Hand-over note, visit to a supplier of school robotics sets

They need a four-wheeled robot car chassis whose front wheels are steered by a servo. Their skid-steered sets cannot teach how a car corners. We deliver it built; pupils add battery, controller and motor driver, and work on it with a screwdriver, hex key, and small open and socket spanners.

Volume is 3,000 a year. Aim for a factory cost of 35 euros, bought parts included.

**What it must take**
- Their 7.4 V pack, 68 x 37 x 20 mm, with an XT30 plug.
- Their boards: a 3 A motor driver with a 2.5 mm two-pole header, a 3.96 mm supply header, and a 6 V, 3 A servo output giving 1 to 2 ms pulses.
- Their spare wheels, which use the 12 mm hexagon drive and an M4 fixing.
- 0.5 kg of pack and boards in all, and 5 N set down on any board surface.

**What it must do**
- Reach 1 m/s on a hard floor and climb a 1 in 8 ramp, loaded.
- Turn round within a 1.2 m circle.
- Pass over 15 mm cable covers.
- Survive walls at full speed, and drops off a low step; count 50 N on one wheel.
- Lose all power for driving and steering at one switch.

It is used indoors, dry, on dusty floors. Ten cars travel in one crate, without boards and with wheels straight: 275 x 165 x 75 mm and 800 g each at most.

We are a sheet-metal and turned-parts shop with a small moulding press. Our die press takes soft sheet only up to 12 mm, and assembly is one bench with hand tools.

---

## What the classroom asks of it

I allow 680 g for the car. With 0.5 kg aboard it weighs 1.18 kg, or 11.6 N.

- Ramp: 11.6 x 0.124 = 1.4 N, plus about 0.35 N of rolling drag, makes 1.8 N at the tyres.
- Wall: 0.5 x 1.18 x 1.14² = 0.77 J.
- Step: 50 N on one wheel sizes the axles and their supports.
- Blocked steering: the servo stalls, and its full torque goes into the linkage.

## Where the pack leaves room

The pack is the largest object, so it lies low in the middle, between drive and steering.

| Question | Chosen | Alternative | Why it loses |
|---|---|---|---|
| Driven wheels | rear axle, one motor | all four | a shaft forward has to cross the pack's bay, 22 mm high for a 20 mm pack |
| Motors | one | one per rear wheel | 2 x 2.5 A at stall exceeds the 3 A driver; end to end, 2 x 51 mm exceeds the 96 mm between the wheels |
| Motor to axle | 56:30 gears, speeding up | 1:1 | 180 rpm on 65 mm tyres gives only 0.61 m/s |
| Front axle | a kingpin at each wheel | one beam on a central pivot | at 28 degrees its wheels swing 28 mm fore and aft |
| Servo | on its side | upright | it stands 42 mm high and pierces a deck 22 mm over the base |
| Frame | flat plate and posts | moulded tub | a tool assumed at 20,000 euros adds 3.3 euros to each of 6,000 cars |

The base is aluminium. In steel, its roughly 30 cm³ adds about 157 g, and the car passes 800 g.

## One bracket holds the gear distance

The gearmotor gives 180 rpm at 7.4 V and 0.17 N m rated. Through 56 and 30 teeth the axle turns at 336 rpm, which is 1.1 m/s. It has 0.085 N m after losses, or 2.6 N at the tyres against the ramp's 1.8 N.

Module 0.5 puts the shafts 21.5 mm apart. Level with the axle, the 25 mm motor sinks 1.5 mm into the base plate, so it sits 24 degrees higher. Both axle bearings and the motor are carried by one bent bracket, so bolting it down cannot shift the mesh. At stall the teeth carry 0.75 / 0.014 = 54 N.

The step case puts 50 N on a wheel up to 21.35 mm outside its bearing. The 5 mm axle sees 50 x 21.35 / 12.2 = 88 MPa. The bearing carries 50 x 101.25 / 79.9 = 63 N. At the edge of the first nut the bracket's floor, 15.5 x 2.28 mm, sees 63 x 13.5 / 13.4 = 63 MPa.

The right bearing locates the axle between coupling and gear. The left one has 0.6 mm of float, which takes the scatter of the bends.

There is no differential. It saves cost and room, and the tyres scrub in corners.

## Steering that fits 1 to 2 ms

A drag link runs from an 18 mm horn to the right knuckle, and a tie rod joins both knuckles. If the front tyres cannot roll, turning them takes about 6 N x 0.8 x 19.5 mm = 94 N mm. The servo's rated 0.33 N m gives over 400 N mm at the kingpin.

The link slopes, so travel is lopsided: 34 degrees of servo to right lock and 56 to left. I fit the horn with the servo's middle 11 degrees left of straight ahead. Its usual 45 degrees each way then runs from lock to lock, and the controller trims straight ahead.

At left lock the link passes 7.8 mm from the servo's axis, so a stalled servo puts 1 / 0.0078 = 128 N, say 130 N, into it. The steering arms and ball links still have to be worked out for that.

Each knuckle turns on brass bushes in the base plate and a small upper plate. The screws seat on brass, so tightening them clamps neither plastic nor plate.

## Hubs for their spare wheels

All four corners end in the 12 mm hexagon: brass couplings at the rear, moulded adapters on steel stub axles at the front. One rim therefore serves everywhere. At the front the wheel nut clamps rim, adapter, shim and inner ring against a step on the stub, so it loads neither cross pin nor balls.

## Pieces and how they are made

| Pieces | Material | Process, and what it asks |
|---|---|---|
| Base plate, knuckle plates | aluminium 5052-H32, 1.9 mm | laser, powder coat; two bends in the base only |
| Motor bracket | aluminium 5052-H32, 2.28 mm | laser, bent; bearing seats reamed in one jig |
| Servo angles | aluminium 6063-T6 | sawn from 30 x 19 x 3 angle, drilled, tapped |
| Two decks | acrylic, 2 mm | laser |
| Bumper | foam, 15.5 mm | routed, being too thick for the die press |
| Gears | brass C360 | turned and hobbed; both hubs smaller than the root diameter |
| Rear axle | stainless 303 | turned, flats milled from one side, ground |
| Couplings, kingpin bushes | brass C360 | turned; couplings from hexagon bar |
| Stub axles | steel 11SMnPb30 | turned, threaded, cross-drilled |
| Knuckles, hex adapters | PA6-GF30 | moulded; one knuckle serves both sides |
| Rims | ABS | moulded, 12,000 a year from one tool |
| Tyres, inserts | natural rubber, foam | moulded hollow; rings cut from foam tube |
| Steering rods | stainless 304 | cut and threaded |

Bought: gearmotor, servo with horn, ball links, bearings, brass standoffs, switch, fuse, plugs, pins and screws.

## Leads that cannot be swapped

The battery socket feeds a fuse and then a 6 A rocker switch, and the switch feeds the supply plug. Both drives stalled draw 5 A, or 5.3 A on full cells. Everything is fed through that plug, so the switch cuts both drives. Battery, supply, motor and servo connectors all differ. The motor and supply leads reach either deck; their spare length is looped beside the motor.

Without a fuse, a short in leads or boards could start a fire. A 6.3 A fuse is therefore soldered into the red lead, 2.5 mm behind the battery socket. It carries the 5.3 A of two stalled drives, lies close to the switch's 6 A, and suits the 0.5 mm² wires. The pack and its plug lie ahead of it, so the pack still needs its own protection board, which the brief does not promise; the buyer has yet to confirm it.

## Building and opening it

1. Bolt bracket to base; fit bearings, motor, gears, axle and couplings.
2. Screw the servo to its angles, then the angles to the base.
3. Build the knuckles on the bench, set them in the base and close them with the upper plates.
4. Fit tie rod, horn and drag link with the wheels straight.
5. Fit leads, posts, decks, switch, bumper and wheels.

The pack goes in from above with the decks off, which means eight screws.

## Check against the brief

- **Crate size:** met; 248 x 150 x 65 mm, wheels straight.
- **Mass:** met; 680 g allowed, 800 g at most.
- **Pack:** met as drawn, tightly; the bay is 68.7 mm long. Play in the screw holes can take 0.8 mm of that, so a gauge must set motor and servo apart. Protected cells or a cell holder will not fit.
- **Speed:** met; 1.1 m/s.
- **Ramp:** met going straight; 1.8 N needed, 2.6 N rated.
- **Showing how a car corners:** missed; the outer front wheel turns further than the inner.
- **Turning circle:** to be tested. The inner wheel's 25 degrees gives 0.92 m over the bumper, but the solid axle pushes the car wide.
- **15 mm cable covers:** clearance met, 17.1 mm under the kingpin screws; climbing the covers' edges is to be tested.
- **5 N on a board surface:** met; 5 N on the middle deck's front edge puts about 11 MPa into its slots. Doubled for a corner and again for notches, that is 44 MPa of acrylic's 70.
- **0.5 kg payload:** met for drive torque going straight. Full lock may take 38 to 72 of the axle's 85 N mm, an estimate to be tested.
- **50 N on a wheel:** to be tested; the rear axle's 88 MPa and the bracket's 63 MPa stay under yields of about 240 and 190 MPa, but stub axles, plastic rim and knuckle have to be worked out.
- **Walls:** to be tested; at most 9 mm of foam stands ahead of the plate.
- **Dusty floors:** not shown; the bearings are shielded, but the gears run open, so their cover must keep dust out too.
- **Boards, wheels, switch:** met on catalogue figures; the motor stalls at 2.8 A on full cells and the servo at 2.5 A, of 3 A each, and every hub has the 12 mm hexagon and M4. The motor's maker must guarantee under 3 A.
- **35 euros:** not costed, which must be done before release. One motor, flat plates, one rim and one knuckle serve it.

Still open:
- Steering has no stops. At lock a tyre clears bumper and plate by about 2 mm, so the controller must hold the range. Stops for the knuckles must be added.
- No servo saver: knocks reach the servo's gears. Either one is fitted, or the gears are worked out for a wall hit.
- A blown fuse is replaced with a soldering iron, which the pupils' tools do not include. It needs a plug-in holder.

What I do not accept:
- The drive gears run open, so safety for fingers is missed. A pupil's finger can be drawn in, so they need a screwed-on cover; its fit has to be worked out, as the rear deck is only 0.8 mm above the motor gear and a post only 1.6 mm ahead of it.
- The outer front wheel turns 32 degrees and the inner 25, the reverse of ideal, because the arms point inward to clear the wheels. That teaches cornering wrongly: arms and tie rod must go behind the kingpins, where servo and posts now stand, so layout, locks and turning circle have to be worked out anew.

The model below has none of these changes yet, and release waits for them all.

design.py (build123d, millimetres) builds the pieces and their assembly, and ends with product, the parts list, where each made piece names the folder of its shop programs. Its other words: bodies: what moves as one, the first standing still; joins: how the copies of a body hold; joints: a tree, each at 0 in the pose drawn; holds_by: the pair that keeps a setting, or hand, or load; loops: pins that close a linkage; couples: gears, screws, belts and cables; rolls: how it runs on the floor; cables: drawn only; order: each copy with the way it comes from, and how far; show: about six seconds of the product at work; along: threaded on before the wire is fixed; carries: the load of its use; yearly: how many are made in a year; spec: the ratings, loads, sizes and flows of such a product; drives: what moves each axis; tools: tool points with their payload. Part 1 of 2:

FILE: design.py
"""Robot car chassis: rear axle driven by a gearmotor, front wheels steered by a servo.

x points to the car's left, y to its rear, z up; the origin lies on the floor under the middle of the rear axle.
"""
import math

from build123d import *


UP = (Align.CENTER, Align.CENTER, Align.MIN)
DOWN = (Align.CENTER, Align.CENTER, Align.MAX)
RIGHT, LEFT = -1, 1
SIDES = (RIGHT, LEFT)

# ---------------------------------------------------------------- layout
TYRE_D = 65
WHEEL_W = 26
AXLE_Z = TYRE_D / 2
WHEELBASE = 138
FRONT_Y = -WHEELBASE
KINGPIN_X = 41
PLATE_T = 1.9  # 2 mm sheet, in the shop's nearest gauge
M3_HOLE = 3.4
BUSH_D, BUSH_L, BUSH_CHAMFER = 4, 2.5, 0.3  # journal of a kingpin bush
BUSH_FLANGE_D, BUSH_FLANGE_T = 5.8, 0.6  # its flange is the knuckle's thrust face
BUSH_SHANK_D, BUSH_SHANK_L, BUSH_PRESS = 3.8, 3.8, 0.03  # its knurled shank is pressed into the knuckle
PIVOT_HOLE = BUSH_D + 0.2  # the journal turns in it

# ---------------------------------------------------------------- posts
POST_AF = 4.7
POST_THREAD = 7.5  # depth from each end
TALL_POST, MIDDLE_POST, SHORT_POST = 35, 22, 15
BASE_TOP = AXLE_Z - MIDDLE_POST / 2
BASE_Z = BASE_TOP - PLATE_T
KNUCKLE_POST_X, KNUCKLE_POST_PITCH = 33.5, 10
BUMPER_ROWS = ((9.5, -182.5), (30.5, -198.5))


def pairs(*points):
    """Each point on the car's right and on its left."""
    return [(side * x, y) for x, y in points for side in SIDES]


REAR_POSTS = pairs((35, 13.5), (35, -38.5))
DECK_POSTS = pairs((28.5, -51), (25.5, -93))
KNUCKLE_POSTS = pairs((KNUCKLE_POST_X, FRONT_Y), (KNUCKLE_POST_X, FRONT_Y + KNUCKLE_POST_PITCH))
BUMPER_POSTS = pairs(*BUMPER_ROWS)

# ---------------------------------------------------------------- rear drive
MODULE, MOTOR_TEETH, AXLE_TEETH = 0.5, 56, 30
PRESSURE_ANGLE, BACKLASH = 20, 0.06  # backlash taken off each gear
GEAR_W, GEAR_L, GEAR_CHAMFER, BORE_CHAMFER = 5, 10, 0.3, 0.2
MOTOR_HUB_D, AXLE_HUB_D = 14, 12
GEAR_SCREW_Z = (GEAR_W + GEAR_L) / 2
GEAR_X = -32  # inboard face of both rings of teeth
GEAR_CENTRES = MODULE * (MOTOR_TEETH + AXLE_TEETH) / 2
MOTOR_RISE = 24  # degrees above the axle
MOTOR_Y = -GEAR_CENTRES * math.cos(math.radians(MOTOR_RISE))
MOTOR_Z = AXLE_Z + GEAR_CENTRES * math.sin(math.radians(MOTOR_RISE))
AXLE_TURN = 144  # degrees from forward over the top to the flats
MOTOR_TURN = MOTOR_RISE + 180 + 21.5 * 360 / MOTOR_TEETH  # a gap faces the axle gear

MOTOR_D, GEARBOX_L, CAN_D, CAN_L = 25, 20, 24.4, 31  # 25 mm gearmotor with a 370 can
MOTOR_BOSS_D, MOTOR_BOSS_H = 7, 2.5  # standard 25 mm gearmotor face
MOTOR_SHAFT_D, MOTOR_SHAFT_L, MOTOR_FLAT = 4, 12.5, 1.5
MOTOR_HOLES, MOTOR_THREAD = 17, 6
MOTOR_TAG_R, MOTOR_TAG_L = 9, 4

AXLE_D, AXLE_L, AXLE_FLAT = 5, 103, 2  # the flats stand 2 from the axis
AXLE_LEAD_IN = (0.8, 0.25)  # chamfer at each end, along and across
AXLE_PLAY = 0.01  # off the diameter, so that gear, bearings and couplings slide on
FLAT_L = 5  # a short flat under each locking screw, so that both bearings sit on round journals
REAR_BEARING = (AXLE_D, 8, 2.5)  # MF85: bore, outside, width
FLANGE_D, FLANGE_T = 9.2, 0.6
BEARING_SEAT = REAR_BEARING[1] - 0.01  # a light press, up to the flange

HEX_AF, HEX_L = 12, 5  # standard 12 mm model car wheel drive
COUPLING_L, COUPLING_D, COUPLING_HEX = 17, 11, 6
COUPLING_BORE_L, COUPLING_SCREW_Z = 10, 4.5  # the axle's end stops on the bore's flat floor
COUPLING_X = AXLE_L / 2 - COUPLING_BORE_L
NOSE_D, COUPLING_NOSE_L = 6.2, 0.4  # the noses of couplings and axle gear meet a bearing's inner ring only
COUPLING_CHAMFER = 0.9
# The right bearing locates the axle: its inner ring lies between the noses of coupling and axle gear. The left one floats.
GEAR_NOSE_D, GEAR_NOSE_L = NOSE_D + 2 * GEAR_CHAMFER, COUPLING_X - REAR_BEARING[2] + GEAR_X - GEAR_W
AXLE_FLOAT = 0.6  # from the left bearing to its coupling; it takes the scatter of the bracket's bends
FLATS_AT = (*[side * (COUPLING_X + COUPLING_SCREW_Z) for side in SIDES], GEAR_X - GEAR_W + GEAR_SCREW_Z)

BRACKET_T, EAR_R = 2.28, 6  # sheet gauge; half width of the bearing ears
EAR_X = {RIGHT: FLANGE_T - COUPLING_X, LEFT: COUPLING_X - FLANGE_T - AXLE_FLOAT}  # the ears' outer faces
BRACKET_REAR, BRACKET_WAIST = 4.5, 29
TONGUE_Y, TONGUE_X, TONGUE_END = -11, 30.5, 35.5  # the floor widens from each ear to its first bolt, where the wheel's load bends it most
BRACKET_STRIP = ((BRACKET_WAIST, BRACKET_REAR), (BRACKET_WAIST + 1.5, EAR_R), (TONGUE_END, EAR_R), (TONGUE_END, -EAR_R), (TONGUE_X, TONGUE_Y, 4))
CHEEK_X, CHEEK_HALF, CHEEK_CROWN = -31.3, 11.5, 1.5  # outer face of the motor cheek
FLOOR_X, RELIEF_X, RELIEF_W = 3, -25, 2.3  # the floor under the motor, and the relief between cheek and tongue
CHEEK_FRONT, CHEEK_REAR, CHEEK_FOOT = MOTOR_Y - CHEEK_HALF, MOTOR_Y + CHEEK_HALF, TONGUE_Y - RELIEF_W
CHEEK_FLARE = (6, 12)  # heights between which the cheek widens from its foot
BRACKET_FLOOR = ((RELIEF_X, 0), (RELIEF_X, CHEEK_FRONT), (FLOOR_X, CHEEK_FRONT, 3), (FLOOR_X, 0))
BOSS_HOLE, MOTOR_SCREW_HOLE, SINK_D = 7.2, 3.2, 6.3  # countersinks for ISO 7046 M3
BRACKET_BOLTS = [(-24, 0), (0, 0), (24, 0), (-21, MOTOR_Y), (-3, MOTOR_Y)]

# ---------------------------------------------------------------- wheels
LIP_R, LIP_T, LIP_DRAFT = 26.8, 1.2, 0.1
SEAT_R = 25.4  # the tyre's beads sit on it
BARREL_R, BARREL_DRAFT = 24, 0.4
LEDGE_R, LEDGE_Z = 22.3, (21, 22.5)
MOUTH_R = 24.2
HUB_SEAT_Z, HUB_FACE_Z = 10.5, 13.5
REAR_WHEEL_X = COUPLING_X + COUPLING_L - HUB_SEAT_Z  # a rear wheel's inner face
HUB_R, HUB_FACE_R, HUB_HOLE = 8.4, 6.4, 4.2
SOCKET_AF, SOCKET_L, SOCKET_DRAFT = HEX_AF + 0.15, 3.8, 0.6  # across flats at the socket's floor
SPOKES, SPOKE_W, SPOKE_DRAFT = 10, 2, 1
SPOKE_TOP = ((5.8, 13), (13, 21), (21.5, 25.4))  # radius and height along the spoke's crest
SPOKE_UNDERSIDE = ((HUB_R - 0.5, 9.6), (14, 17.2), (LEDGE_R + 0.5, 21.8))
FRONT_TURN = 16  # degrees from forward to a front spoke

SHOULDER_R, SHOULDER_FILLET = 31, 3.5
TYRE_WALL, BEAD_W, BEAD_R = 2.6, 2.7, SEAT_R - 0.15  # the beads are stretched onto the rim
RING_GROOVES = ((9, 1, 31.6), (12.8, 1, 31.7), (19.2, 0.7, 31.4))  # place from the inner face, width, floor radius
SIPE_W = 0.8
# count, place from the inner face, length, slant, floor radius, fall toward the outside, start angle
SIPES = ((28, 4, 7.5, 25, 31.05, -12, 0), (28, 7.3, 3.2, 85, 31.6, 0, -5),  # hooks on the inner shoulder
         (28, 15.2, 6, 55, 31.6, 2, 0), (28, 17.1, 4.2, 15, 31.55, 4, 0), (28, 17.8, 3.6, 20, 31.5, 4, 6),  # diamonds
         (36, 22.6, 7.4, 8, 30.8, 14, 0))  # bars on the outer shoulder
INSERT_W = 18
INSERT_D, INSERT_WALL = 61, 5.4  # squeezed a sixth between seat and tread, so that the tyre grips its rim

# ---------------------------------------------------------------- knuckles and front hubs, measured outward from the kingpin
LARGE_BEARING, SMALL_BEARING = (8, 12, 3.5), (5, 8, 2.5)  # MR128 and MR85
LARGE_AT, SMALL_AT = 2.5, 9
KNUCKLE_PRESS = 0.04  # a light press; the stub's head and the shim keep the bearings in
KNUCKLE_IN, KNUCKLE_NECK, KNUCKLE_OUT = -3.2, 7.3, SMALL_AT + SMALL_BEARING[2]
KNUCKLE_R, KNUCKLE_NOSE_R = 8.2, 6.2
KNUCKLE_MOUTH_D, KNUCKLE_STEP_D, KNUCKLE_WEB_D = 12.2, 10.8, 7
KNUCKLE_PLAY = 0.2  # from each bush's flange to its plate
KNUCKLE_HALF = MIDDLE_POST / 2 - KNUCKLE_PLAY - BUSH_FLANGE_T
BOSS_W, BOSS_IN, BOSS_OUT, BOSS_R = 7.6, -3.1, 5.1, 3
ARM_FORWARD, ARM_IN, ARM_W, ARM_T = 23, KINGPIN_X - KNUCKLE_POST_X, 6.4, 4
ARM_ROOT, ARM_BLEND, ARM_EYE_T = (6.5, 5.5), 1.5, 5
PIVOT_M, ARM_PILOT = 2.5, 2.15  # the ball screws form their own thread in the arm's cored hole, and its grip locks them
# The wheel nut draws rim, adapter, shim and the small bearing's inner ring against the stub's step; the pin only drives the stub.
STUB_HEAD_D, STUB_HEAD_T, STUB_STEP_D = 9.2, 0.9, 6
HUB_PLAY = 0.2  # from the stub's head to the large bearing, so that the nut loads no balls
STUB_HEAD_AT = LARGE_AT - HUB_PLAY - STUB_HEAD_T
SHIM = (5.05, 7, 0.5)  # bore, outside, thickness
ADAPTER_AT, ADAPTER_BORE = KNUCKLE_OUT + SHIM[2], 5.15
FRONT_WHEEL_X = KINGPIN_X + ADAPTER_AT + HEX_L - HUB_SEAT_Z  # a front wheel's inner face
STUB_M, STUB_NECK_AT, STUB_THREAD_AT, STUB_END = 4, ADAPTER_AT + HEX_L - 0.5, 18, 26  # standard model car axle: 5 mm through the hexagon, then M4
PIN_D, PIN_L, PIN_AT, PIN_PLAY = 2, 10, 13.3, 0.2
KNUCKLE_PLATE_CORNER, KNUCKLE_PLATE_R = (-3.3, -4), 16.5

# ---------------------------------------------------------------- servo and linkage
SERVO_L, SERVO_W, SERVO_UP, SERVO_DOWN = 40.5, 20, 10, 26.7  # standard servo; up and down from the ears' rear face
SERVO_EARS, SERVO_EAR_T, SERVO_HOLES, SERVO_HOLE = 54.5, 2.5, (48, 10), 4.2
SERVO_LIFT = 0.3  # over the base plate; that leaves a screw's head room under the deck's front holes
SERVO_X, SERVO_Y, SERVO_Z = 10, -127.5, BASE_TOP + SERVO_LIFT + SERVO_W / 2  # the output's axis, at the ears' rear face
SERVO_COLLAR_D, SERVO_COLLAR_H = 13, 1.6
SPLINE_D, SPLINE_TEETH, SPLINE_H = 5.9, 25, 3.8
SPLINE_TOP = SERVO_UP + SERVO_COLLAR_H + SPLINE_H
LEAD_Z = 4 - SERVO_DOWN
HORN_R, HORN_LEAN, HORN_T, HORN_FACE = 18, 5, 3, 16.5  # lean: degrees toward the left, with the wheels straight
HORN_HUB_D, HORN_TIP_D, HORN_HOLE, HORN_TOP = 11, 7, 2.6, SPLINE_TOP + 1.6
# The servo's middle (1.5 ms) lies 11 degrees left of straight ahead, so that its usual travel (1 to 2 ms) runs just from lock to lock.
# At either lock one wheel turns 25 degrees, the other 32.
SERVO_MIDDLE, SERVO_TRAVEL = 11, 45
SERVO_RIGHT, SERVO_LEFT = SERVO_MIDDLE - SERVO_TRAVEL, SERVO_MIDDLE + SERVO_TRAVEL
ANGLE_W, ANGLE_H, ANGLE_L, ANGLE_T = 7, 19, 30, 3  # cut from 30 x 19 x 3 angle
ANGLE_ROWS = (-104, -116)
ANGLE_BOLTS = pairs(*[(SERVO_HOLES[0] / 2, y) for y in ANGLE_ROWS])
EAR_BOLTS = pairs(*[(SERVO_HOLES[0] / 2, SERVO_Z + way * SERVO_HOLES[1] / 2) for way in (-1, 1)])
BALL_D, BALL_H = 5.8, 5.5
BALL_FLANGE_D, BALL_FLANGE_T = 4.8, 0.4  # at both ends; they spread the screw's load on horn and arm
EYE_D, EYE_T, LINK_L, LINK_D, LINK_THREAD = 8.8, 2.6, 21, 5, 11
ROD_D, DRAG_ROD_L, TIE_ROD_L, ROD_THREAD = 3, 24, 42, 9.5
ARM_X, ARM_Y = KINGPIN_X - ARM_IN, FRONT_Y - ARM_FORWARD
TIE_Z = AXLE_Z - (ARM_EYE_T + BALL_H) / 2
TIE_BALLS = [(side * ARM_X, ARM_Y, TIE_Z) for side in SIDES]
DRAG_BALL = (-ARM_X, ARM_Y, AXLE_Z + (ARM_EYE_T + BALL_H) / 2)
HORN_BALL = (SERVO_X + HORN_R * math.sin(math.radians(HORN_LEAN)), SERVO_Y - HORN_FACE - BALL_H / 2, SERVO_Z + HORN_R * math.cos(math.radians(HORN_LEAN)))

# ---------------------------------------------------------------- base plate; outlines are x, y and corner radius on the left half
RAMP_Y, RAMP_ANGLE, NOSE_RISE = -165.5, 35, 9
RAMP_END = RAMP_Y - NOSE_RISE / math.tan(math.radians(RAMP_ANGLE))
BASE_REAR, BASE_FRONT, WAIST_X = 18, -206, 30
BASE_OUTLINE = ((41, BASE_REAR, 5), (41, -35, 20), (WAIST_X, -100, 20), (WAIST_X, -172, 12), (32, RAMP_END, 20), (43.5, BASE_FRONT, 9))
BASE_EAR_X, BASE_EAR_R, BASE_EAR_BLEND = 31, 15, 4
BASE_SLOTS, BASE_SLOT = pairs((16.5, -62)), (3.7, 22.5)
NOSE_HOLES = [(0, BUMPER_ROWS[1][1]), *pairs((10.5, BUMPER_ROWS[1][1]), (21, BUMPER_ROWS[1][1]))]
SPARE_HOLES = [(3, 5.5), (21, 5.5), (0, -14), *pairs((24, -14), (9, -26.5), (31.5, -67), (KNUCKLE_POST_X, FRONT_Y - KNUCKLE_POST_PITCH))]
NOSE_TOP = BASE_TOP + NOSE_RISE

# ---------------------------------------------------------------- decks, switch and bumper
DECK_T, BOARD_HOLE = 2, 3
REAR_DECK_OUTLINE = ((41, BASE_REAR + 0.5, 4), (41, -43.5, 4))
REAR_DECK_HOLES = [(25.5, 0), (25.5, -25)]
REAR_DECK_SLOTS, REAR_DECK_SLOT = [(-18.5, 13), (-18.5, -38.5)], 6
SWITCH_AT, SPARE_SWITCH_AT = (34, -1.5), (34, -25.5)
SWITCH_CUT, SWITCH_RIM, SWITCH_DEPTH = (13.5, 8.5), (15, 10.5, 1.5), 10.5  # 15 x 10.5 snap-in rocker switch
SWITCH_TABS, SWITCH_TAB, SWITCH_TILT = (0, 5), (0.8, 2.8, 6), 11
MIDDLE_DECK_OUTLINE = ((38.5, -46, 3), (37, -85.5, 3), (29.7, -99, 3), (29.7, -134.5, 3))
MIDDLE_DECK_HOLES = pairs((34.5, -55), (24.5, -70.5), (34, -83.5), (24.5, -128.5))
OVAL_Y, OVAL = -70.5, (18.5, 11.5)
DECK_SLOTS, DECK_SLOT = pairs(*[(16.5, -103 - 10 * row) for row in range(3)]), (19, 3.2)
REAR_DECK_Z, MIDDLE_DECK_Z = BASE_TOP + TALL_POST, BASE_TOP + MIDDLE_POST
BUMPER_SQUEEZE = 0.5  # the washers sink so far into the foam before they seat on the posts
BUMPER_T = SHORT_POST + BUMPER_SQUEEZE
BUMPER_OUTLINE = ((27.5, -172.5, 10), (62, -188.5, 5), (75, -188, 7), (75, -202, 6), (35, -211.2, 3), (32.5, -212.6, 3), (17, -215.5, 10), (8.5, -212.2, 3), (3, -213.3, 12))
BUMPER_SLOT_IN, BUMPER_SLOT_PAST = 9, 2.6  # inner end of the outer slots; a slot's end is stretched over its post
WASHER = (3.2, 9, 0.8)  # ISO 7093

# ---------------------------------------------------------------- fasteners and plugs
PAN_HEAD = {2.5: (5, 2.1), 3: (5.6, 2.4), 4: (8, 3.1)}  # ISO 7045: diameter, height
NUT = {2.5: (5, 2), 3: (5.5, 2.4), 4: (7, 3.2)}  # across flats, height of the hexagon
RING_WALL = 0.125  # a miniature bearing's rings, as a share of outside less bore
SERVO_PLUG, SERVO_PLUG_AT = (2.6, 14, 7.8), (35, -92, 29.5)  # three pins at 2.54 mm
HANK_R, HANK_Y, HANK_PITCH, HANK_END = 6, -87, 4.5, -62  # the spare length of the servo's lead
# The motor and supply leads reach a board on either deck; until then their spare length lies in loops beside the motor's end
LOOP_R, SWITCH_LOOP_R, LOOP_FLOOR, LOOP_PITCH = 9.5, 7, 30.5, 2
MOTOR_LOOP_Y, SUPPLY_LOOP_Y, SWITCH_LOOP_Y = -24.5, -21, -19.5
# Three unlike two-pole plugs, each with its size, pitch and place; the wires hold them
BATTERY_SOCKET, BATTERY_PITCH = (5.2, 13.7, 10.2), 5  # XT30, on its edge beside the cells' bay
SUPPLY_PLUG, SUPPLY_PITCH = (7.9, 13, 6), 3.96  # JST VH
MOTOR_PLUG, MOTOR_PITCH = (7.3, 7.5, 4.1), 2.5  # JST XH
BATTERY_SOCKET_AT = (22.5, -68, BASE_TOP + BATTERY_SOCKET[2] / 2)
FUSE, FUSE_GAP = (4.5, 10), 2.5  # diameter and length in its sleeve; distance behind the battery socket's red pole
FUSE_AT = (BATTERY_SOCKET_AT[0], BATTERY_SOCKET_AT[1] + (BATTERY_SOCKET[1] + FUSE[1]) / 2 + FUSE_GAP, BATTERY_SOCKET_AT[2] + BATTERY_PITCH / 2)
SUPPLY_PLUG_AT = (35.5, -26, 25.5)
MOTOR_PLUG_AT = (26.5, -26, BASE_TOP + MOTOR_PLUG[2] / 2)


# ================================================================ sketches that several pieces use
def outline(corners):
    """A face through the corners; a third number is that corner's radius."""
    with BuildSketch() as shape:
        Polygon(*[corner[:2] for corner in corners], align=None)
        for x, y, *radius in corners:
            if radius:
                fillet(shape.vertices().sort_by_distance((x, y, 0))[0], radius[0])
    return shape.sketch


def both_sides(half):
    return [*half, *[(-x, *rest) for x, *rest in reversed(half)]]


def turned(corners):
    """A half section, radius and height, ready to revolve about z."""
    return Plane.XZ * outline(corners)


def hexagon(across_flats):
    """A hexagon with a flat toward +x."""
    with BuildSketch() as shape:
        RegularPolygon(across_flats / 2, 6, major_radius=False, rotation=30)
    return shape.sketch


def cross_recess(head_d, top):
    """The room of a cross recess whose mouth lies at height top."""
    with BuildPart() as recess:
        for plane in (Plane.XZ, Plane.YZ):
            wing = both_sides(((0.28 * head_d, top), (0.08 * head_d, top - 0.3 * head_d)))
            extrude(plane * outline(wing), amount=0.06 * head_d, both=True)
    return recess.part


# ================================================================ plates
def base_plan(along=lambda y: y, without=()):
    """The base plate's outline with its holes; along gives each station's place."""
    with BuildSketch() as plan:
        add(outline(both_sides([(x, along(y), radius) for x, y, radius in BASE_OUTLINE])))
        with Locations(*pairs((BASE_EAR_X, FRONT_Y))):
            Circle(BASE_EAR_R)
        roots = [v for v in plan.vertices() if abs(abs(v.X) - WAIST_X) < 0.01 and abs(v.Y - FRONT_Y) < BASE_EAR_R + 1]
        fillet(roots, BASE_EAR_BLEND)
        holes = REAR_POSTS + DECK_POSTS + KNUCKLE_POSTS + BUMPER_POSTS + BRACKET_BOLTS + ANGLE_BOLTS + SPARE_HOLES + NOSE_HOLES
        with Locations(*[(x, along(y)) for x, y in holes if (x, y) not in without]):
            Circle(M3_HOLE / 2, mode=Mode.SUBTRACT)
        with Locations(*pairs((KINGPIN_X, FRONT_Y))):
            Circle(PIVOT_HOLE / 2, mode=Mode.SUBTRACT)
        with Locations(*BASE_SLOTS):
            Rectangle(*BASE_SLOT, mode=Mode.SUBTRACT)
    return plan.sketch


def make_base_plate():
    t, lap = PLATE_T, PLATE_T * math.tan(math.radians(RAMP_ANGLE / 2))
    side = [(BASE_REAR + 1, 0), (RAMP_Y, 0, 2 * t), (RAMP_END, NOSE_RISE, t), (BASE_FRONT - 1, NOSE_RISE),
            (BASE_FRONT - 1, NOSE_RISE + t), (RAMP_END + lap, NOSE_RISE + t, 2 * t), (RAMP_Y + lap, t, t), (BASE_REAR + 1, t)]
    with BuildPart() as plate:
        extrude(Plane.YZ * outline(side), amount=REAR_WHEEL_X, both=True)
        extrude(base_plan(), amount=NOSE_RISE + 2 * t, both=True, mode=Mode.INTERSECT)
    return plate.part


def bracket_floor():
    """The flat part of the bracket, between its three bends."""
    with BuildSketch() as plan:
        add(outline(both_sides(BRACKET_STRIP)))
        add(outline(BRACKET_FLOOR))
        with Locations((RELIEF_X, TONGUE_Y - RELIEF_W / 2)):
            Circle(RELIEF_W / 2, mode=Mode.SUBTRACT)
    return plan.sketch


def cheek_outline():
    """The motor cheek below its round top: y, and height over the base plate."""
    low, high = CHEEK_FLARE
    crown = MOTOR_Z - BASE_TOP + CHEEK_CROWN
    return [(CHEEK_FRONT, 0), (CHEEK_FOOT, 0), (CHEEK_FOOT, low), (CHEEK_REAR, high), (CHEEK_REAR, crown), (CHEEK_FRONT, crown)]


def flange(root, face, height):
    """Section of a flange that leaves the bracket's floor at x = root and stands with its outer side at x = face."""
    t, inner = BRACKET_T, face - math.copysign(BRACKET_T, face)
    return Plane.XZ * outline([(root, 0), (face, 0, 2 * t), (face, height), (inner, height), (inner, t, t), (root, t)])


def make_motor_bracket():
    t, axle, motor = BRACKET_T, AXLE_Z - BASE_TOP, MOTOR_Z - BASE_TOP
    with BuildPart() as cheek:
        extrude(Pos(0, MOTOR_Y) * flange(RELIEF_X, CHEEK_X, motor + CHEEK_CROWN + CHEEK_HALF), amount=CHEEK_HALF, both=True)
        with BuildSketch(Plane.YZ):
            add(outline(cheek_outline()))
            with Locations((MOTOR_Y, motor + CHEEK_CROWN)):
                Circle(CHEEK_HALF)
        extrude(amount=REAR_WHEEL_X, both=True, mode=Mode.INTERSECT)
    with BuildPart() as bracket:
        for side in SIDES:  # bearing ears with round tops
            extrude(flange(side * TONGUE_END, EAR_X[side], axle + EAR_R), amount=EAR_R, both=True)
        with BuildSketch(Plane.YZ):
            with Locations((0, axle)):
                Circle(EAR_R)
                Rectangle(2 * EAR_R, axle, align=(Align.CENTER, Align.MAX))
        extrude(amount=REAR_WHEEL_X, both=True, mode=Mode.INTERSECT)
        extrude(bracket_floor(), amount=t)
        add(cheek.part)
        with Locations(*BRACKET_BOLTS):
            Cylinder(M3_HOLE / 2, t, align=UP, mode=Mode.SUBTRACT)
        with Locations(Location((0, 0, axle), (0, 90, 0))):  # seats of the MF85 bearings
            Hole(BEARING_SEAT / 2)
        with Locations(Plane((CHEEK_X, MOTOR_Y, motor), x_dir=(0, 0, 1), z_dir=(-1, 0, 0))):
            Hole(BOSS_HOLE / 2, t)
            with GridLocations(MOTOR_HOLES, 0, 2, 1):
                CounterSinkHole(MOTOR_SCREW_HOLE / 2, SINK_D / 2, t, 90)
    return bracket.part


def make_servo_angle():
    """The origin lies under the face that the servo's ear rests on."""
    t = ANGLE_T
    side = [(ANGLE_L, 0), (0, 0), (0, ANGLE_H), (t, ANGLE_H), (t, t), (ANGLE_L, t)]
    with BuildPart() as angle:
        extrude(Plane.YZ * outline(side), amount=ANGLE_W / 2, both=True)
        with Locations(*[(0, y - SERVO_Y) for y in ANGLE_ROWS]):
            Hole(M3_HOLE / 2)
        with Locations(Location((0, 0, SERVO_Z - BASE_TOP), (90, 0, 0))):  # M3 threads on the standard servo's 48 x 10 pattern
            with GridLocations(0, SERVO_HOLES[1], 1, 2):
                Hole(1.5)
    return angle.part


def make_knuckle_plate():
    """The origin lies on the front post; the kingpin is toward +x."""
    with BuildPart() as plate:
        with BuildSketch() as plan:
            with Locations(KNUCKLE_PLATE_CORNER):
                Rectangle(2 * KNUCKLE_PLATE_R, 2 * KNUCKLE_PLATE_R, align=Align.MIN)
            with Locations((KNUCKLE_PLATE_CORNER[0] + 1, KNUCKLE_PLATE_CORNER[1] + 1.5)):
                Circle(KNUCKLE_PLATE_R - 0.5, mode=Mode.INTERSECT)
            fillet(plan.vertices(), 3)
            with Locations((0, 0), (0, KNUCKLE_POST_PITCH)):
                Circle(M3_HOLE / 2, mode=Mode.SUBTRACT)
            with Locations((KINGPIN_X - KNUCKLE_POST_X, 0)):
                Circle(PIVOT_HOLE / 2, mode=Mode.SUBTRACT)
        extrude(amount=PLATE_T)
    return plate.part


def make_rear_deck():
    with BuildPart() as deck:
        with BuildSketch():
            add(outline(both_sides(REAR_DECK_OUTLINE)))
            with Locations(*REAR_POSTS):
                Circle(M3_HOLE / 2, mode=Mode.SUBTRACT)
            with Locations(*REAR_DECK_HOLES):
                Circle(BOARD_HOLE / 2, mode=Mode.SUBTRACT)
            with Locations(*REAR_DECK_SLOTS):
                SlotOverall(REAR_DECK_SLOT, BOARD_HOLE, mode=Mode.SUBTRACT)
            with Locations(SWITCH_AT, SPARE_SWITCH_AT):
                Rectangle(*SWITCH_CUT, rotation=90, mode=Mode.SUBTRACT)
        extrude(amount=DECK_T)
    return deck.part


def make_middle_deck():
    with BuildPart() as deck:
        with BuildSketch():
            add(outline(both_sides(MIDDLE_DECK_OUTLINE)))
            with Locations(*DECK_POSTS):
                Circle(M3_HOLE / 2, mode=Mode.SUBTRACT)
            with Locations(*MIDDLE_DECK_HOLES):
                Circle(BOARD_HOLE / 2, mode=Mode.SUBTRACT)
            with Locations(*DECK_SLOTS):
                SlotOverall(*DECK_SLOT, mode=Mode.SUBTRACT)
            with Locations((0, OVAL_Y)):
                Ellipse(OVAL[0] / 2, OVAL[1] / 2, mode=Mode.SUBTRACT)
        extrude(amount=DECK_T)
    return deck.part


def make_bumper():
    (inner_x, inner_y), (outer_x, outer_y) = BUMPER_ROWS
    slot_out = outer_x + BUMPER_SLOT_PAST
    with BuildPart() as bumper:
        with BuildSketch():
            add(outline(both_sides(BUMPER_OUTLINE)))
            with Locations((0, inner_y)):
                SlotOverall(2 * (inner_x + BUMPER_SLOT_PAST), POST_AF, mode=Mode.SUBTRACT)
            with Locations(*pairs(((BUMPER_SLOT_IN + slot_out) / 2, outer_y))):
                SlotOverall(slot_out - BUMPER_SLOT_IN, POST_AF, mode=Mode.SUBTRACT)
        extrude(amount=BUMPER_T)
    return bumper.part


# ================================================================ rear drive
def gear_teeth(teeth):
    """Involute teeth, one of them centred on +x."""
    pitch = MODULE * teeth / 2
    base, tip, root = pitch * math.cos(math.radians(PRESSURE_ANGLE)), pitch + MODULE, pitch - 1.25 * MODULE

    def involute(radius):
        angle = math.acos(min(base / radius, 1))
        return math.tan(angle) - angle

    def flank(tooth, way, radius):
        half = (math.pi * MODULE / 2 - BACKLASH) / (2 * pitch) + involute(pitch) - involute(radius)
        angle = 2 * math.pi * tooth / teeth + way * half
        return radius * math.cos(angle), radius * math.sin(angle)

    with BuildSketch() as wheel:
        with BuildLine():
            for tooth in range(teeth):
                for way in (-1, 1):
                    ThreePointArc(*[flank(tooth, way, radius) for radius in (root, pitch, tip)])
                RadiusArc(flank(tooth, -1, tip), flank(tooth, 1, tip), -tip)
                RadiusArc(flank(tooth, 1, root), flank(tooth + 1, -1, root), -root)
        make_face()
    return wheel.sketch


def gear(teeth, hub_d, bore, nose=0):
    c = GEAR_CHAMFER
    with BuildPart() as wheel:
        extrude(gear_teeth(teeth), amount=GEAR_W)
        if nose:
            revolve(turned([(0, 0), (GEAR_NOSE_D / 2, 0), (GEAR_NOSE_D / 2, c - nose), (NOSE_D / 2, -nose), (0, -nose)]), Axis.Z)
        revolve(turned([(0, GEAR_W), (hub_d / 2, GEAR_W), (hub_d / 2, GEAR_L - c), (hub_d / 2 - c, GEAR_L), (0, GEAR_L)]), Axis.Z)
        Hole(bore / 2)
        chamfer(wheel.edges().filter_by(GeomType.CIRCLE).filter_by(lambda e: abs(e.radius - bore / 2) < 0.01 and e.is_closed), BORE_CHAMFER)
        with Locations(Location((0, 0, GEAR_SCREW_Z), (0, 90, 0))):  # M3 set screw
            Cylinder(1.5, hub_d, align=UP, mode=Mode.SUBTRACT)
    return wheel.part


def make_motor_gear():
    return gear(MOTOR_TEETH, MOTOR_HUB_D, MOTOR_SHAFT_D)


def make_axle_gear():
    return gear(AXLE_TEETH, AXLE_HUB_D, AXLE_D, GEAR_NOSE_L)


def make_rear_axle():
    """The end with two flats, which carries the gear, lies toward +z."""
    r, (along, across) = (AXLE_D - AXLE_PLAY) / 2, AXLE_LEAD_IN
    end = [(0, AXLE_L / 2), (r - across, AXLE_L / 2), (r, AXLE_L / 2 - along)]
    with BuildPart() as axle:
        revolve(turned([*end, *[(radius, -z) for radius, z in reversed(end)]]), Axis.Z)
        with Locations(*[(AXLE_FLAT + AXLE_D / 2, 0, -x) for x in FLATS_AT]):
            Box(AXLE_D, AXLE_D, FLAT_L, mode=Mode.SUBTRACT)
    return axle.part


def make_hub_coupling():
    r, corner, hex_z, c = COUPLING_D / 2, HEX_AF / math.sqrt(3), COUPLING_L - COUPLING_HEX, COUPLING_CHAMFER
    section = [(AXLE_D / 2 + BORE_CHAMFER, 0), (NOSE_D / 2, 0), (NOSE_D / 2 + COUPLING_NOSE_L, COUPLING_NOSE_L), (r - 0.3, COUPLING_NOSE_L),
               (r, COUPLING_NOSE_L + 0.3), (r, hex_z), (corner - c, hex_z), (corner + 0.1, hex_z + c + 0.1), (corner + 0.1, COUPLING_L - c - 0.1),
               (corner - c, COUPLING_L), (2, COUPLING_L), (2, COUPLING_BORE_L), (AXLE_D / 2, COUPLING_BORE_L), (AXLE_D / 2, BORE_CHAMFER)]
    with BuildPart() as coupling:
        revolve(turned(section), Axis.Z)  # bored for the axle, tapped M4 for the wheel screw
        extrude(hexagon(HEX_AF), amount=COUPLING_L, mode=Mode.INTERSECT)
        with Locations(Location((0, 0, COUPLING_SCREW_Z), (0, 90, 0))):  # M3 through both walls; either takes the locking screw
            Hole(1.5)
    return coupling.part


# ================================================================ wheels; z runs outward from the inner face
def make_rim():
    socket_z = HUB_SEAT_Z - SOCKET_L
    barrel = [(BARREL_R, 0), (LIP_R, 0), (LIP_R, LIP_T - LIP_DRAFT), (SEAT_R, LIP_T), (SEAT_R, WHEEL_W - LIP_T), (LIP_R, WHEEL_W - LIP_T + LIP_DRAFT),
              (LIP_R, WHEEL_W, 0.5), (MOUTH_R + 0.4, WHEEL_W, 0.5), (MOUTH_R - 0.2, LEDGE_Z[1], 0.5), (LEDGE_R, LEDGE_Z[1]), (LEDGE_R, LEDGE_Z[0]),
              (BARREL_R - BARREL_DRAFT, LEDGE_Z[0], 0.6)]
    hub = [(HUB_HOLE / 2, socket_z), (HUB_R - 0.1, socket_z), (HUB_R, HUB_SEAT_Z - 1), (HUB_R, HUB_SEAT_Z + 0.7), (HUB_FACE_R, HUB_FACE_Z), (HUB_HOLE / 2, HUB_FACE_Z)]
    root_w = SPOKE_W / 2 + WHEEL_W * math.tan(math.radians(SPOKE_DRAFT))
    with BuildPart() as spoke:
        with BuildSketch(Plane.XZ):
            with BuildLine():
                ThreePointArc(*SPOKE_TOP)
                Polyline(SPOKE_TOP[-1], (SEAT_R - 0.2, WHEEL_W - 0.3), (SEAT_R - 0.2, SPOKE_UNDERSIDE[-1][1]), SPOKE_UNDERSIDE[-1])
                ThreePointArc(*SPOKE_UNDERSIDE)
                Line(SPOKE_UNDERSIDE[0], SPOKE_TOP[0])
            make_face()
        revolve(axis=Axis.Z)
        extrude(Plane.YZ * outline(both_sides(((root_w, 0), (SPOKE_W / 2, WHEEL_W)))), amount=LIP_R, dir=(1, 0, 0), mode=Mode.INTERSECT)
    with BuildPart() as rim:
        revolve(turned(barrel), Axis.Z)
        revolve(turned(hub), Axis.Z)
        with PolarLocations(0, SPOKES):
            add(spoke.part)
        extrude(Pos(0, 0, HUB_SEAT_Z) * hexagon(SOCKET_AF), amount=-HUB_SEAT_Z, taper=-SOCKET_DRAFT, mode=Mode.SUBTRACT)  # takes the standard 12 mm hexagon
    return rim.part


def tyre_section():
    """Half section of the hollow tyre: two beads between the rim's lips, sidewalls and a crowned tread."""
    middle, inner_r = WHEEL_W / 2, TYRE_D / 2 - TYRE_WALL
    with BuildSketch() as section:
        with BuildLine():
            ThreePointArc((SHOULDER_R, 0), (TYRE_D / 2, middle), (SHOULDER_R, WHEEL_W))
            wall = [(SHOULDER_R, 0), (LIP_R + 0.5, 0), (LIP_R, 0.5), (LIP_R, LIP_T - LIP_DRAFT), (BEAD_R, LIP_T), (BEAD_R, LIP_T + BEAD_W),
                    (inner_r - 2, TYRE_WALL), (inner_r - 0.6, TYRE_WALL + 1)]
            Polyline(*wall)
            Polyline(*[(r, WHEEL_W - z) for r, z in wall])
            ThreePointArc(wall[-1], (inner_r, middle), (wall[-1][0], WHEEL_W - wall[-1][1]))
        make_face()
        fillet(section.vertices().group_by(Axis.X)[-1], SHOULDER_FILLET)
    return section.sketch


def make_tyre():
    with BuildPart() as tyre:
        revolve(Plane.XZ * tyre_section(), Axis.Z)
        with BuildSketch(Plane.XZ):
            for z, width, floor in RING_GROOVES:
                with Locations((floor, z)):
                    Rectangle(2, width, align=(Align.MIN, Align.CENTER))
        revolve(axis=Axis.Z, mode=Mode.SUBTRACT)
        for count, z, length, slant, floor, fall, start in SIPES:
            with PolarLocations(floor, count, start):
                with Locations(Pos(0, 0, z) * Rot(0, -fall, 0) * Rot(slant, 0, 0)):
                    Box(2, SIPE_W, length, align=(Align.MIN, Align.CENTER, Align.CENTER), mode=Mode.SUBTRACT)
    return tyre.part


def make_tyre_insert():
    with BuildPart() as insert:
        Cylinder(INSERT_D / 2, INSERT_W)
        Hole(INSERT_D / 2 - INSERT_WALL)
    return insert.part


# ================================================================ front hubs; z runs outward from the kingpin, x forward
def knuckle_bore():
    """Half section of the room for the MR128 and MR85 bearings and the stub axle between them."""
    large, small, seat = (LARGE_BEARING[1] - KNUCKLE_PRESS) / 2, (SMALL_BEARING[1] - KNUCKLE_PRESS) / 2, LARGE_AT + LARGE_BEARING[2]
    return [(0, KNUCKLE_IN), (KNUCKLE_MOUTH_D / 2 + 0.1, KNUCKLE_IN), (KNUCKLE_MOUTH_D / 2, LARGE_AT - 0.4), (large, LARGE_AT), (large, seat),
            (KNUCKLE_STEP_D / 2, seat), (KNUCKLE_STEP_D / 2 - 0.1, KNUCKLE_NECK - 0.5), (KNUCKLE_WEB_D / 2 + 0.1, KNUCKLE_NECK), (KNUCKLE_WEB_D / 2, SMALL_AT),
            (small, SMALL_AT), (small, KNUCKLE_OUT - 0.3), (small + 0.3, KNUCKLE_OUT), (0, KNUCKLE_OUT)]


def make_knuckle():
    """The same piece serves both sides, turned over."""
    barrel = [(0, KNUCKLE_IN), (KNUCKLE_R, KNUCKLE_IN), (KNUCKLE_R, KNUCKLE_NECK), (KNUCKLE_NOSE_R, KNUCKLE_OUT), (0, KNUCKLE_OUT)]
    tip = (ARM_FORWARD, -ARM_IN)
    with BuildPart() as knuckle:
        revolve(turned(barrel), Axis.Z)
        with BuildSketch(Plane.XZ):  # kingpin bosses
            with Locations((0, (BOSS_IN + BOSS_OUT) / 2)):
                RectangleRounded(BOSS_W, BOSS_OUT - BOSS_IN, BOSS_R)
        extrude(amount=KNUCKLE_HALF, both=True, taper=1)
        with BuildSketch(Plane.XZ) as arm:  # steering arm, blended into the barrel
            SlotCenterPoint([(a + b) / 2 for a, b in zip(ARM_ROOT, tip)], tip, ARM_W)
            with Locations((0, KNUCKLE_IN)):
                Rectangle(KNUCKLE_R - 0.4, KNUCKLE_NECK - KNUCKLE_IN, align=Align.MIN)
            fillet(arm.vertices().sort_by_distance((KNUCKLE_R, 0, 0))[0], ARM_BLEND)
        extrude(amount=ARM_T / 2, both=True)
        with BuildSketch(Plane.XZ):  # eye for the link screw
            with Locations(tip):
                Circle(ARM_W / 2 - 0.2)
        extrude(amount=ARM_EYE_T / 2, both=True)
        revolve(turned(knuckle_bore()), Axis.Z, mode=Mode.SUBTRACT)
        with Locations(Plane.XZ):
            Hole((BUSH_SHANK_D - BUSH_PRESS) / 2)  # seats of the kingpin bushes
            with Locations(tip):
                Hole(ARM_PILOT / 2)
    return knuckle.part


def bush_section():
    """Half section of a kingpin bush, from the shank's end to the journal's; the flange seats on z = 0."""
    shank, journal, c, top = BUSH_SHANK_D / 2, BUSH_D / 2, BUSH_CHAMFER, BUSH_FLANGE_T + BUSH_L
    return [(shank - c, -BUSH_SHANK_L), (shank, c - BUSH_SHANK_L), (shank, 0), (BUSH_FLANGE_D / 2, 0),
            (BUSH_FLANGE_D / 2, BUSH_FLANGE_T), (journal, BUSH_FLANGE_T), (journal, top - c), (journal - c, top)]


def make_kingpin_bush():
    """Tapped M2.5 through: the kingpin screw seats on the journal's end and clamps no plastic."""
    section = bush_section()
    with BuildPart() as bush:
        revolve(turned([(0, section[0][1]), *section, (0, section[-1][1])]), Axis.Z)
        Hole(PIVOT_M / 2)
    return bush.part


def stub_section():
    head, large, small = STUB_HEAD_D / 2, (LARGE_BEARING[0] - AXLE_PLAY) / 2, (SMALL_BEARING[0] - AXLE_PLAY) / 2
    neck, head_face, body_end = STUB_M / 2, STUB_HEAD_AT + STUB_HEAD_T, LARGE_AT + LARGE_BEARING[2] + 0.5
    return [(0, STUB_HEAD_AT), (head, STUB_HEAD_AT), (head, head_face), (large, head_face), (large, body_end - 0.3), (large - 0.3, body_end), (STUB_STEP_D / 2, body_end),
            (STUB_STEP_D / 2, SMALL_AT), (small, SMALL_AT), (small, STUB_NECK_AT + neck - small), (neck, STUB_NECK_AT),
            (neck, STUB_END - 0.5), (neck - 0.5, STUB_END), (0, STUB_END)]


def make_stub_axle():
    with BuildPart() as stub:
        revolve(turned(stub_section()), Axis.Z)  # M4 at the outer end
        with Locations(Location((0, 0, PIN_AT), (90, 0, 0))):
            Hole(PIN_D / 2)
    return stub.part


def make_hex_adapter():
    with BuildPart() as adapter:
        extrude(hexagon(HEX_AF), amount=HEX_L)
        chamfer(adapter.faces().sort_by(Axis.Z)[-1].edges(), 0.4)
        Hole(ADAPTER_BORE / 2)
        with Locations((0, 0, PIN_AT + PIN_D / 2 + PIN_PLAY - ADAPTER_AT)):  # slot for the cross pin
            Box(PIN_D + PIN_PLAY, PIN_L + 2 * PIN_PLAY, HEX_L, align=DOWN, mode=Mode.SUBTRACT)
    return adapter.part


def rod(length):
    """Both ends are threaded M3."""
    with BuildPart() as piece:
        Cylinder(ROD_D / 2, length)
        chamfer(piece.edges().filter_by(GeomType.CIRCLE), 0.3)
    return piece.part


def make_drag_rod():
    return rod(DRAG_ROD_L)


def make_tie_rod():
    return rod(TIE_ROD_L)


# ================================================================ bought units
def make_gearmotor_case():
    """The mounting face lies on z = 0, its two M3 holes on x."""
    r, can, end = MOTOR_D / 2, CAN_D / 2, -GEARBOX_L - CAN_L
    section = [(0, MOTOR_BOSS_H), (MOTOR_BOSS_D / 2, MOTOR_BOSS_H), (MOTOR_BOSS_D / 2, 0), (r, 0, 0.4), (r, -GEARBOX_L), (can - 0.6, -GEARBOX_L), (can, -GEARBOX_L - 0.8),
               (can, end + 2), (can - 0.3, end + 1.8), (can - 0.3, end, 0.4), (3.2, end), (3.2, end - 1.5), (0, end - 1.5)]
    with BuildPart() as case:
        revolve(turned(section), Axis.Z)
        with Locations((0, 0, MOTOR_BOSS_H)):
            Hole(MOTOR_SHAFT_D / 2 + 0.02, MOTOR_BOSS_H + 5)
        with GridLocations(MOTOR_HOLES, 0, 2, 1):
            Hole(1.5, MOTOR_THREAD)
        with Locations(*[(0, way * MOTOR_TAG_R, end) for way in (-1, 1)]):  # solder tags
            Box(2, 0.5, MOTOR_TAG_L, align=DOWN)
        with Locations(*[(0, way * can, -GEARBOX_L - 2.5) for way in (-1, 1)]):  # vents in the can
            Box(4, 1.5, 1.5, mode=Mode.SUBTRACT)
    return case.part


def make_gearmotor_shaft():
    with BuildPart() as shaft:
        with Locations((0, 0, -5)):
            Cylinder((MOTOR_SHAFT_D - AXLE_PLAY) / 2, MOTOR_SHAFT_L + 5, align=UP)
        chamfer(shaft.edges().sort_by(Axis.Z)[-1], 0.3)
        with Locations((MOTOR_FLAT + MOTOR_SHAFT_D / 2, 0, MOTOR_SHAFT_L)):
            Box(MOTOR_SHAFT_D, MOTOR_SHAFT_D, 8, align=DOWN, mode=Mode.SUBTRACT)
    return shaft.part

def make_servo_case():
    """The ears' rear face lies on z = 0, the output on the z axis."""
    far, near = -SERVO_X - SERVO_L / 2, SERVO_L / 2 - SERVO_X
    side = [(far, -SERVO_DOWN), (near, -SERVO_DOWN), (near, SERVO_UP - 1), (near - 1, SERVO_UP), (far + 5.5, SERVO_UP), (far + 4, SERVO_UP - 3), (far, SERVO_UP - 3)]
    with BuildPart() as case:
        extrude(Plane.XZ * outline(side), amount=SERVO_W / 2, both=True)
        fillet(case.edges().filter_by(Axis.Z), 0.9)
        for z in (-2.5, 6 - SERVO_DOWN):  # seams between lid, middle and floor
            with BuildSketch(Plane.XY.offset(z)):
                with Locations((-SERVO_X, 0)):
                    Rectangle(SERVO_L + 1, SERVO_W + 1)
                    RectangleRounded(SERVO_L - 0.5, SERVO_W - 0.5, 0.7, mode=Mode.SUBTRACT)
            extrude(amount=0.25, mode=Mode.SUBTRACT)
        with BuildSketch():
            with Locations((-SERVO_X, 0)):
                RectangleRounded(SERVO_EARS, SERVO_W - 1.5, 1.5)
                with GridLocations(*SERVO_HOLES, 2, 2):
                    Circle(SERVO_HOLE / 2, mode=Mode.SUBTRACT)
        extrude(amount=SERVO_EAR_T)
        rib = both_sides(((SERVO_EARS / 2 - 0.5, SERVO_EAR_T), (SERVO_L / 2, SERVO_EAR_T + 2)))
        extrude(Plane.XZ * Pos(-SERVO_X, 0) * outline(rib), amount=0.7, both=True)
        with Locations((0, 0, SERVO_UP)):
            Cylinder(SERVO_W / 2 - 1, SERVO_COLLAR_H / 2, align=UP)
            Cylinder(SERVO_COLLAR_D / 2, SERVO_COLLAR_H, align=UP)
            with Locations((-SERVO_COLLAR_D / 2 - 1.5, 0)):  # cover of the middle gear
                Cylinder(5, SERVO_COLLAR_H - 0.3, align=UP)
        with Locations((0, 0, SERVO_UP + SERVO_COLLAR_H)):
            Hole(SPLINE_D / 2 + 0.03, 6)
        with Locations((near, 0, LEAD_Z)):  # the lead's grommet
            Box(3, 6, 3)
    return case.part


def spline():
    """The standard 25-tooth servo spline."""
    step = math.pi / SPLINE_TEETH
    radii = (SPLINE_D / 2, SPLINE_D / 2 - 0.3)
    return outline([(radii[k % 2] * math.cos(k * step), radii[k % 2] * math.sin(k * step)) for k in range(2 * SPLINE_TEETH)])


def make_servo_output():
    collar = SERVO_UP + SERVO_COLLAR_H
    with BuildPart() as output:
        with Locations((0, 0, collar)):
            Cylinder(SPLINE_D / 2, 6, align=DOWN)
        extrude(Pos(0, 0, collar) * spline(), amount=SPLINE_H)
        with Locations((0, 0, SPLINE_TOP)):
            Hole(1.5, 6)
    return output.part


def make_servo_horn():
    low = SERVO_UP + SERVO_COLLAR_H + 0.5
    with BuildPart() as horn:
        with Locations((0, 0, low)):
            Cylinder(HORN_HUB_D / 2, HORN_TOP - low, align=UP)
        with BuildSketch(Plane.XY.offset(HORN_FACE)):
            Polygon(*both_sides(((HORN_HUB_D / 2 - 0.3, 0), (HORN_TIP_D / 2, HORN_R))), align=None)
            with Locations((0, HORN_R)):
                Circle(HORN_TIP_D / 2)
                Circle(HORN_HOLE / 2, mode=Mode.SUBTRACT)
            with Locations((0, HORN_R - 4), (0, HORN_R - 7.5)):
                Circle(0.8, mode=Mode.SUBTRACT)
        extrude(amount=-HORN_T)
        extrude(spline(), amount=SPLINE_TOP, mode=Mode.SUBTRACT)
        Hole(1.6)
    return horn.part


def make_link_end():
    """The ball's centre is the origin, the shank points along +x."""
    neck, band = 9, 3.5
    with BuildPart() as end:
        Cylinder(EYE_D / 2, EYE_T)
        fillet(end.edges().filter_by(GeomType.CIRCLE), 0.8)
        with BuildSketch(Plane.YZ.offset(BALL_D / 2 + 0.2)):
            Ellipse(LINK_D / 2, EYE_T / 2 - 0.1)
        with BuildSketch(Plane.YZ.offset(neck)):
            Circle(LINK_D / 2)
        loft()
        with Locations(Plane.YZ.offset(neck)):
            Cylinder(LINK_D / 2, LINK_L - neck, align=UP)
        extrude(Plane.YZ.offset(LINK_L) * hexagon(LINK_D + 0.1), amount=-band)
        with Locations(Plane.YZ.offset(LINK_L)):
            Hole(ROD_D / 2, LINK_THREAD)
        Sphere(BALL_D / 2 + 0.02, mode=Mode.SUBTRACT)
    return end.part


def make_link_ball():
    with BuildPart() as ball:
        Sphere(BALL_D / 2)
        with Locations(*[(0, 0, way * (BALL_H - BALL_FLANGE_T) / 2) for way in (-1, 1)]):
            Cylinder(BALL_FLANGE_D / 2, BALL_FLANGE_T)
        Box(2 * BALL_D, 2 * BALL_D, BALL_H, mode=Mode.INTERSECT)
        Hole(PIVOT_M / 2 + 0.05)
    return ball.part


def make_switch_housing():
    """The rim seats on z = 0, the rocker tips about y."""
    length, width = SWITCH_CUT
    with BuildPart() as housing:
        Box(*SWITCH_RIM, align=UP)
        fillet(housing.edges().filter_by(Axis.Z), 1)
        chamfer(housing.faces().sort_by(Axis.Z)[-1].edges(), 0.5)
        Box(length - 0.2, width - 0.2, SWITCH_DEPTH, align=DOWN)
        wedges = both_sides(((length / 2 - 0.1, -DECK_T + 0.1), (length / 2 + 0.55, -DECK_T - 0.5), (length / 2 - 0.1, -7)))
        extrude(Plane.XZ * outline(wedges), amount=1.9, both=True)
        with Locations((0, 0, -4)):  # well for the rocker
            Box(length - 2.3, width - 1.7, SWITCH_DEPTH, align=UP, mode=Mode.SUBTRACT)
        with Locations(Location((0, 0, SWITCH_RIM[2] / 2), (90, 0, 0))):
            Cylinder(0.65, width - 0.8, mode=Mode.SUBTRACT)
        with Locations(*[(x, 0, -SWITCH_DEPTH) for x in SWITCH_TABS]):
            Box(*SWITCH_TAB, align=DOWN)
    return housing.part


def make_switch_rocker():
    """The pivot is the y axis."""
    r, crest = SWITCH_CUT[0] / 2 - 1.3, 2.2
    rise = crest + r * math.tan(math.radians(SWITCH_TILT))
    with BuildPart() as rocker:
        with BuildSketch(Plane.XZ):
            Circle(r)
            Polygon((0, crest), (r, rise), (r, -2), (-r, -2), (-r, rise), align=None, mode=Mode.INTERSECT)
        extrude(amount=SWITCH_CUT[1] / 2 - 1, both=True)
        Cylinder(0.6, SWITCH_CUT[1] - 0.9, rotation=(90, 0, 0))
    return rocker.part


def plug(size, pins, pitch):
    """A socket housing along y; its mouths open toward -y, and a cut corner keys it."""
    with BuildPart() as housing:
        Box(*size)
        chamfer(housing.edges().filter_by(Axis.Y).group_by(Axis.Z)[-1].sort_by(Axis.X)[-1], 0.7)
        with Locations(Plane.XZ.offset(size[1] / 2)):
            with GridLocations(pitch, pitch, *pins):
                Box(1, 1, 6, align=DOWN, mode=Mode.SUBTRACT)
    return housing.part


def make_servo_plug():
    return plug(SERVO_PLUG, (1, 3), 2.54)


def make_battery_socket():
    return plug(BATTERY_SOCKET, (1, 2), BATTERY_PITCH)


def make_supply_plug():
    return plug(SUPPLY_PLUG, (2, 1), SUPPLY_PITCH)


def make_motor_plug():
    return plug(MOTOR_PLUG, (2, 1), MOTOR_PITCH)


def make_fuse():
    """In its sleeve, along y; a wire meets it at each end."""
    with BuildPart() as fuse:
        Cylinder(FUSE[0] / 2, FUSE[1], rotation=(90, 0, 0))
    return fuse.part


# ================================================================ standard parts
def make_inner_ring(bore, outside, width):
    with BuildPart() as ring:
        Cylinder(bore / 2 + RING_WALL * (outside - bore), width, align=UP)
        Hole(bore / 2)
        chamfer(ring.edges().filter_by(GeomType.CIRCLE).group_by(SortBy.RADIUS)[0], 0.1)
    return ring.part


def make_outer_ring(bore, outside, width, flanged=False):
    """The outer ring with its balls and shields, which lie a little below its faces."""
    ball, race, r = bore / 2 + RING_WALL * (outside - bore) + 0.02, outside / 2 - RING_WALL * (outside - bore), outside / 2
    flange = [(r, width - FLANGE_T), (FLANGE_D / 2, width - FLANGE_T), (FLANGE_D / 2, width)] if flanged else [(r, width - 0.15), (r - 0.15, width)]
    with BuildPart() as ring:
        revolve(turned([(ball, 0.25), (race, 0.25), (race, 0), (r - 0.15, 0), (r, 0.15), *flange, (race, width), (race, width - 0.25), (ball, width - 0.25)]), Axis.Z)
    return ring.part


def make_post(length):
    r = 0.59 * POST_AF
    with BuildPart() as post:
        Cylinder(r, length, align=UP)
        chamfer(post.edges().filter_by(GeomType.CIRCLE), 0.35)
        extrude(hexagon(POST_AF), amount=length, mode=Mode.INTERSECT)
        with Locations((0, 0, 0), (0, 0, length - POST_THREAD)):
            Cylinder(1.5, POST_THREAD, align=UP, mode=Mode.SUBTRACT)
    return post.part


def make_pan_screw(d, length):
    head, height = PAN_HEAD[d]
    with BuildPart() as screw:
        with BuildSketch(Plane.XZ):
            with BuildLine():
                Polyline((0.28 * head, height), (0, height), (0, -length), (0.38 * d, -length), (d / 2, 0.12 * d - length), (d / 2, 0), (head / 2, 0), (head / 2, 0.42 * height))
                RadiusArc((head / 2, 0.42 * height), (0.28 * head, height), -0.33 * head)
            make_face()
        revolve(axis=Axis.Z)
        add(cross_recess(head, height), mode=Mode.SUBTRACT)
    return screw.part


def make_motor_screw():
    """ISO 7046 M3 x 5; the head's top lies on z = 0."""
    with BuildPart() as screw:
        revolve(turned([(0, 0), (2.75, 0), (2.75, -0.4), (1.5, -1.65), (1.5, -4.7), (1.2, -5), (0, -5)]), Axis.Z)
        add(cross_recess(5.5, 0), mode=Mode.SUBTRACT)
    return screw.part


def make_set_screw():
    with BuildPart() as screw:
        Cylinder(1.5, 4, align=DOWN)
        chamfer(screw.edges().sort_by(Axis.Z)[0], 0.35)
        extrude(hexagon(1.5), amount=-1.6, mode=Mode.SUBTRACT)
    return screw.part


def make_nut(d, collar=0):
    """collar: the height of a locknut's nylon insert."""
    flats, height = NUT[d]
    with BuildPart() as nut:
        Cylinder(0.59 * flats, height, align=UP)
        chamfer(nut.edges().filter_by(GeomType.CIRCLE), 0.08 * flats)
        extrude(hexagon(flats), amount=height, mode=Mode.INTERSECT)
        if collar:
            with Locations((0, 0, height)):
                Cone(0.47 * flats, 0.4 * flats, collar, align=UP)
        Hole(d / 2)
    return nut.part


def make_washer(bore, outside, thickness):
    with BuildPart() as washer:
        Cylinder(outside / 2, thickness, align=UP)
        Hole(bore / 2)
    return washer.part


def make_cross_pin():
    with BuildPart() as pin:
        Cylinder(PIN_D / 2, PIN_L, align=UP)
        chamfer(pin.edges().filter_by(GeomType.CIRCLE), 0.2)
    return pin.part


# ================================================================ places
def outward(side, x, y=0, z=AXLE_Z, turn=0):
    """A place on a cross axis: its z points to that side, its x forward and then turn degrees over the top."""
    return Plane((x, y, z), x_dir=(0, -1, 0), z_dir=(side, 0, 0)).location * Rot(0, 0, -side * turn)


def radial(z, r):
    """A screw that stands on +x of a hub, at height z and radius r."""
    return Location((r, 0, z), (0, 90, 0))


def link(ball, toward, axis):
    """A link end on its ball, pointing at the other ball, with its eye as square to the screw as it can be."""
    along = (Vector(toward) - Vector(ball)).normalized()
    return Plane(ball, x_dir=along, z_dir=Vector(axis) - along * along.dot(Vector(axis))).location


def between(a, b):
    return Plane((Vector(a) + Vector(b)) / 2, z_dir=Vector(b) - Vector(a)).location


if __name__ == "__main__":
    under = Rot(180, 0, 0)
    axle = outward(RIGHT, 0, turn=AXLE_TURN)
    axle_gear = outward(LEFT, GEAR_X - GEAR_W, turn=AXLE_TURN)
    motor = outward(RIGHT, CHEEK_X + BRACKET_T, MOTOR_Y, MOTOR_Z, 90)
    motor_gear = outward(RIGHT, GEAR_X, MOTOR_Y, MOTOR_Z, MOTOR_TURN)
    rear_bearings = [outward(side, EAR_X[side] + side * (FLANGE_T - REAR_BEARING[2])) for side in SIDES]
    couplings = [outward(side, side * COUPLING_X, turn=AXLE_TURN) for side in SIDES]
    knuckles = [outward(side, side * KINGPIN_X, FRONT_Y) for side in SIDES]
    lower_pivots = [Pos(side * KINGPIN_X, FRONT_Y, AXLE_Z - KNUCKLE_HALF) * under for side in SIDES]
    upper_pivots = [Pos(side * KINGPIN_X, FRONT_Y, AXLE_Z + KNUCKLE_HALF) for side in SIDES]
    hubs = [outward(side, side * KINGPIN_X, FRONT_Y, turn=FRONT_TURN) for side in SIDES]
    wheels = [outward(side, side * x, y, turn=turn) for x, y, turn in ((REAR_WHEEL_X, 0, AXLE_TURN), (FRONT_WHEEL_X, FRONT_Y, FRONT_TURN)) for side in SIDES]
    servo = Plane((SERVO_X, SERVO_Y, SERVO_Z), x_dir=(1, 0, 0), z_dir=(0, -1, 0)).location
    horn = servo * Rot(0, 0, -HORN_LEAN)
    switch = Pos(*SWITCH_AT, REAR_DECK_Z + DECK_T) * Rot(0, 0, 90)
    plate_top = MIDDLE_DECK_Z + PLATE_T
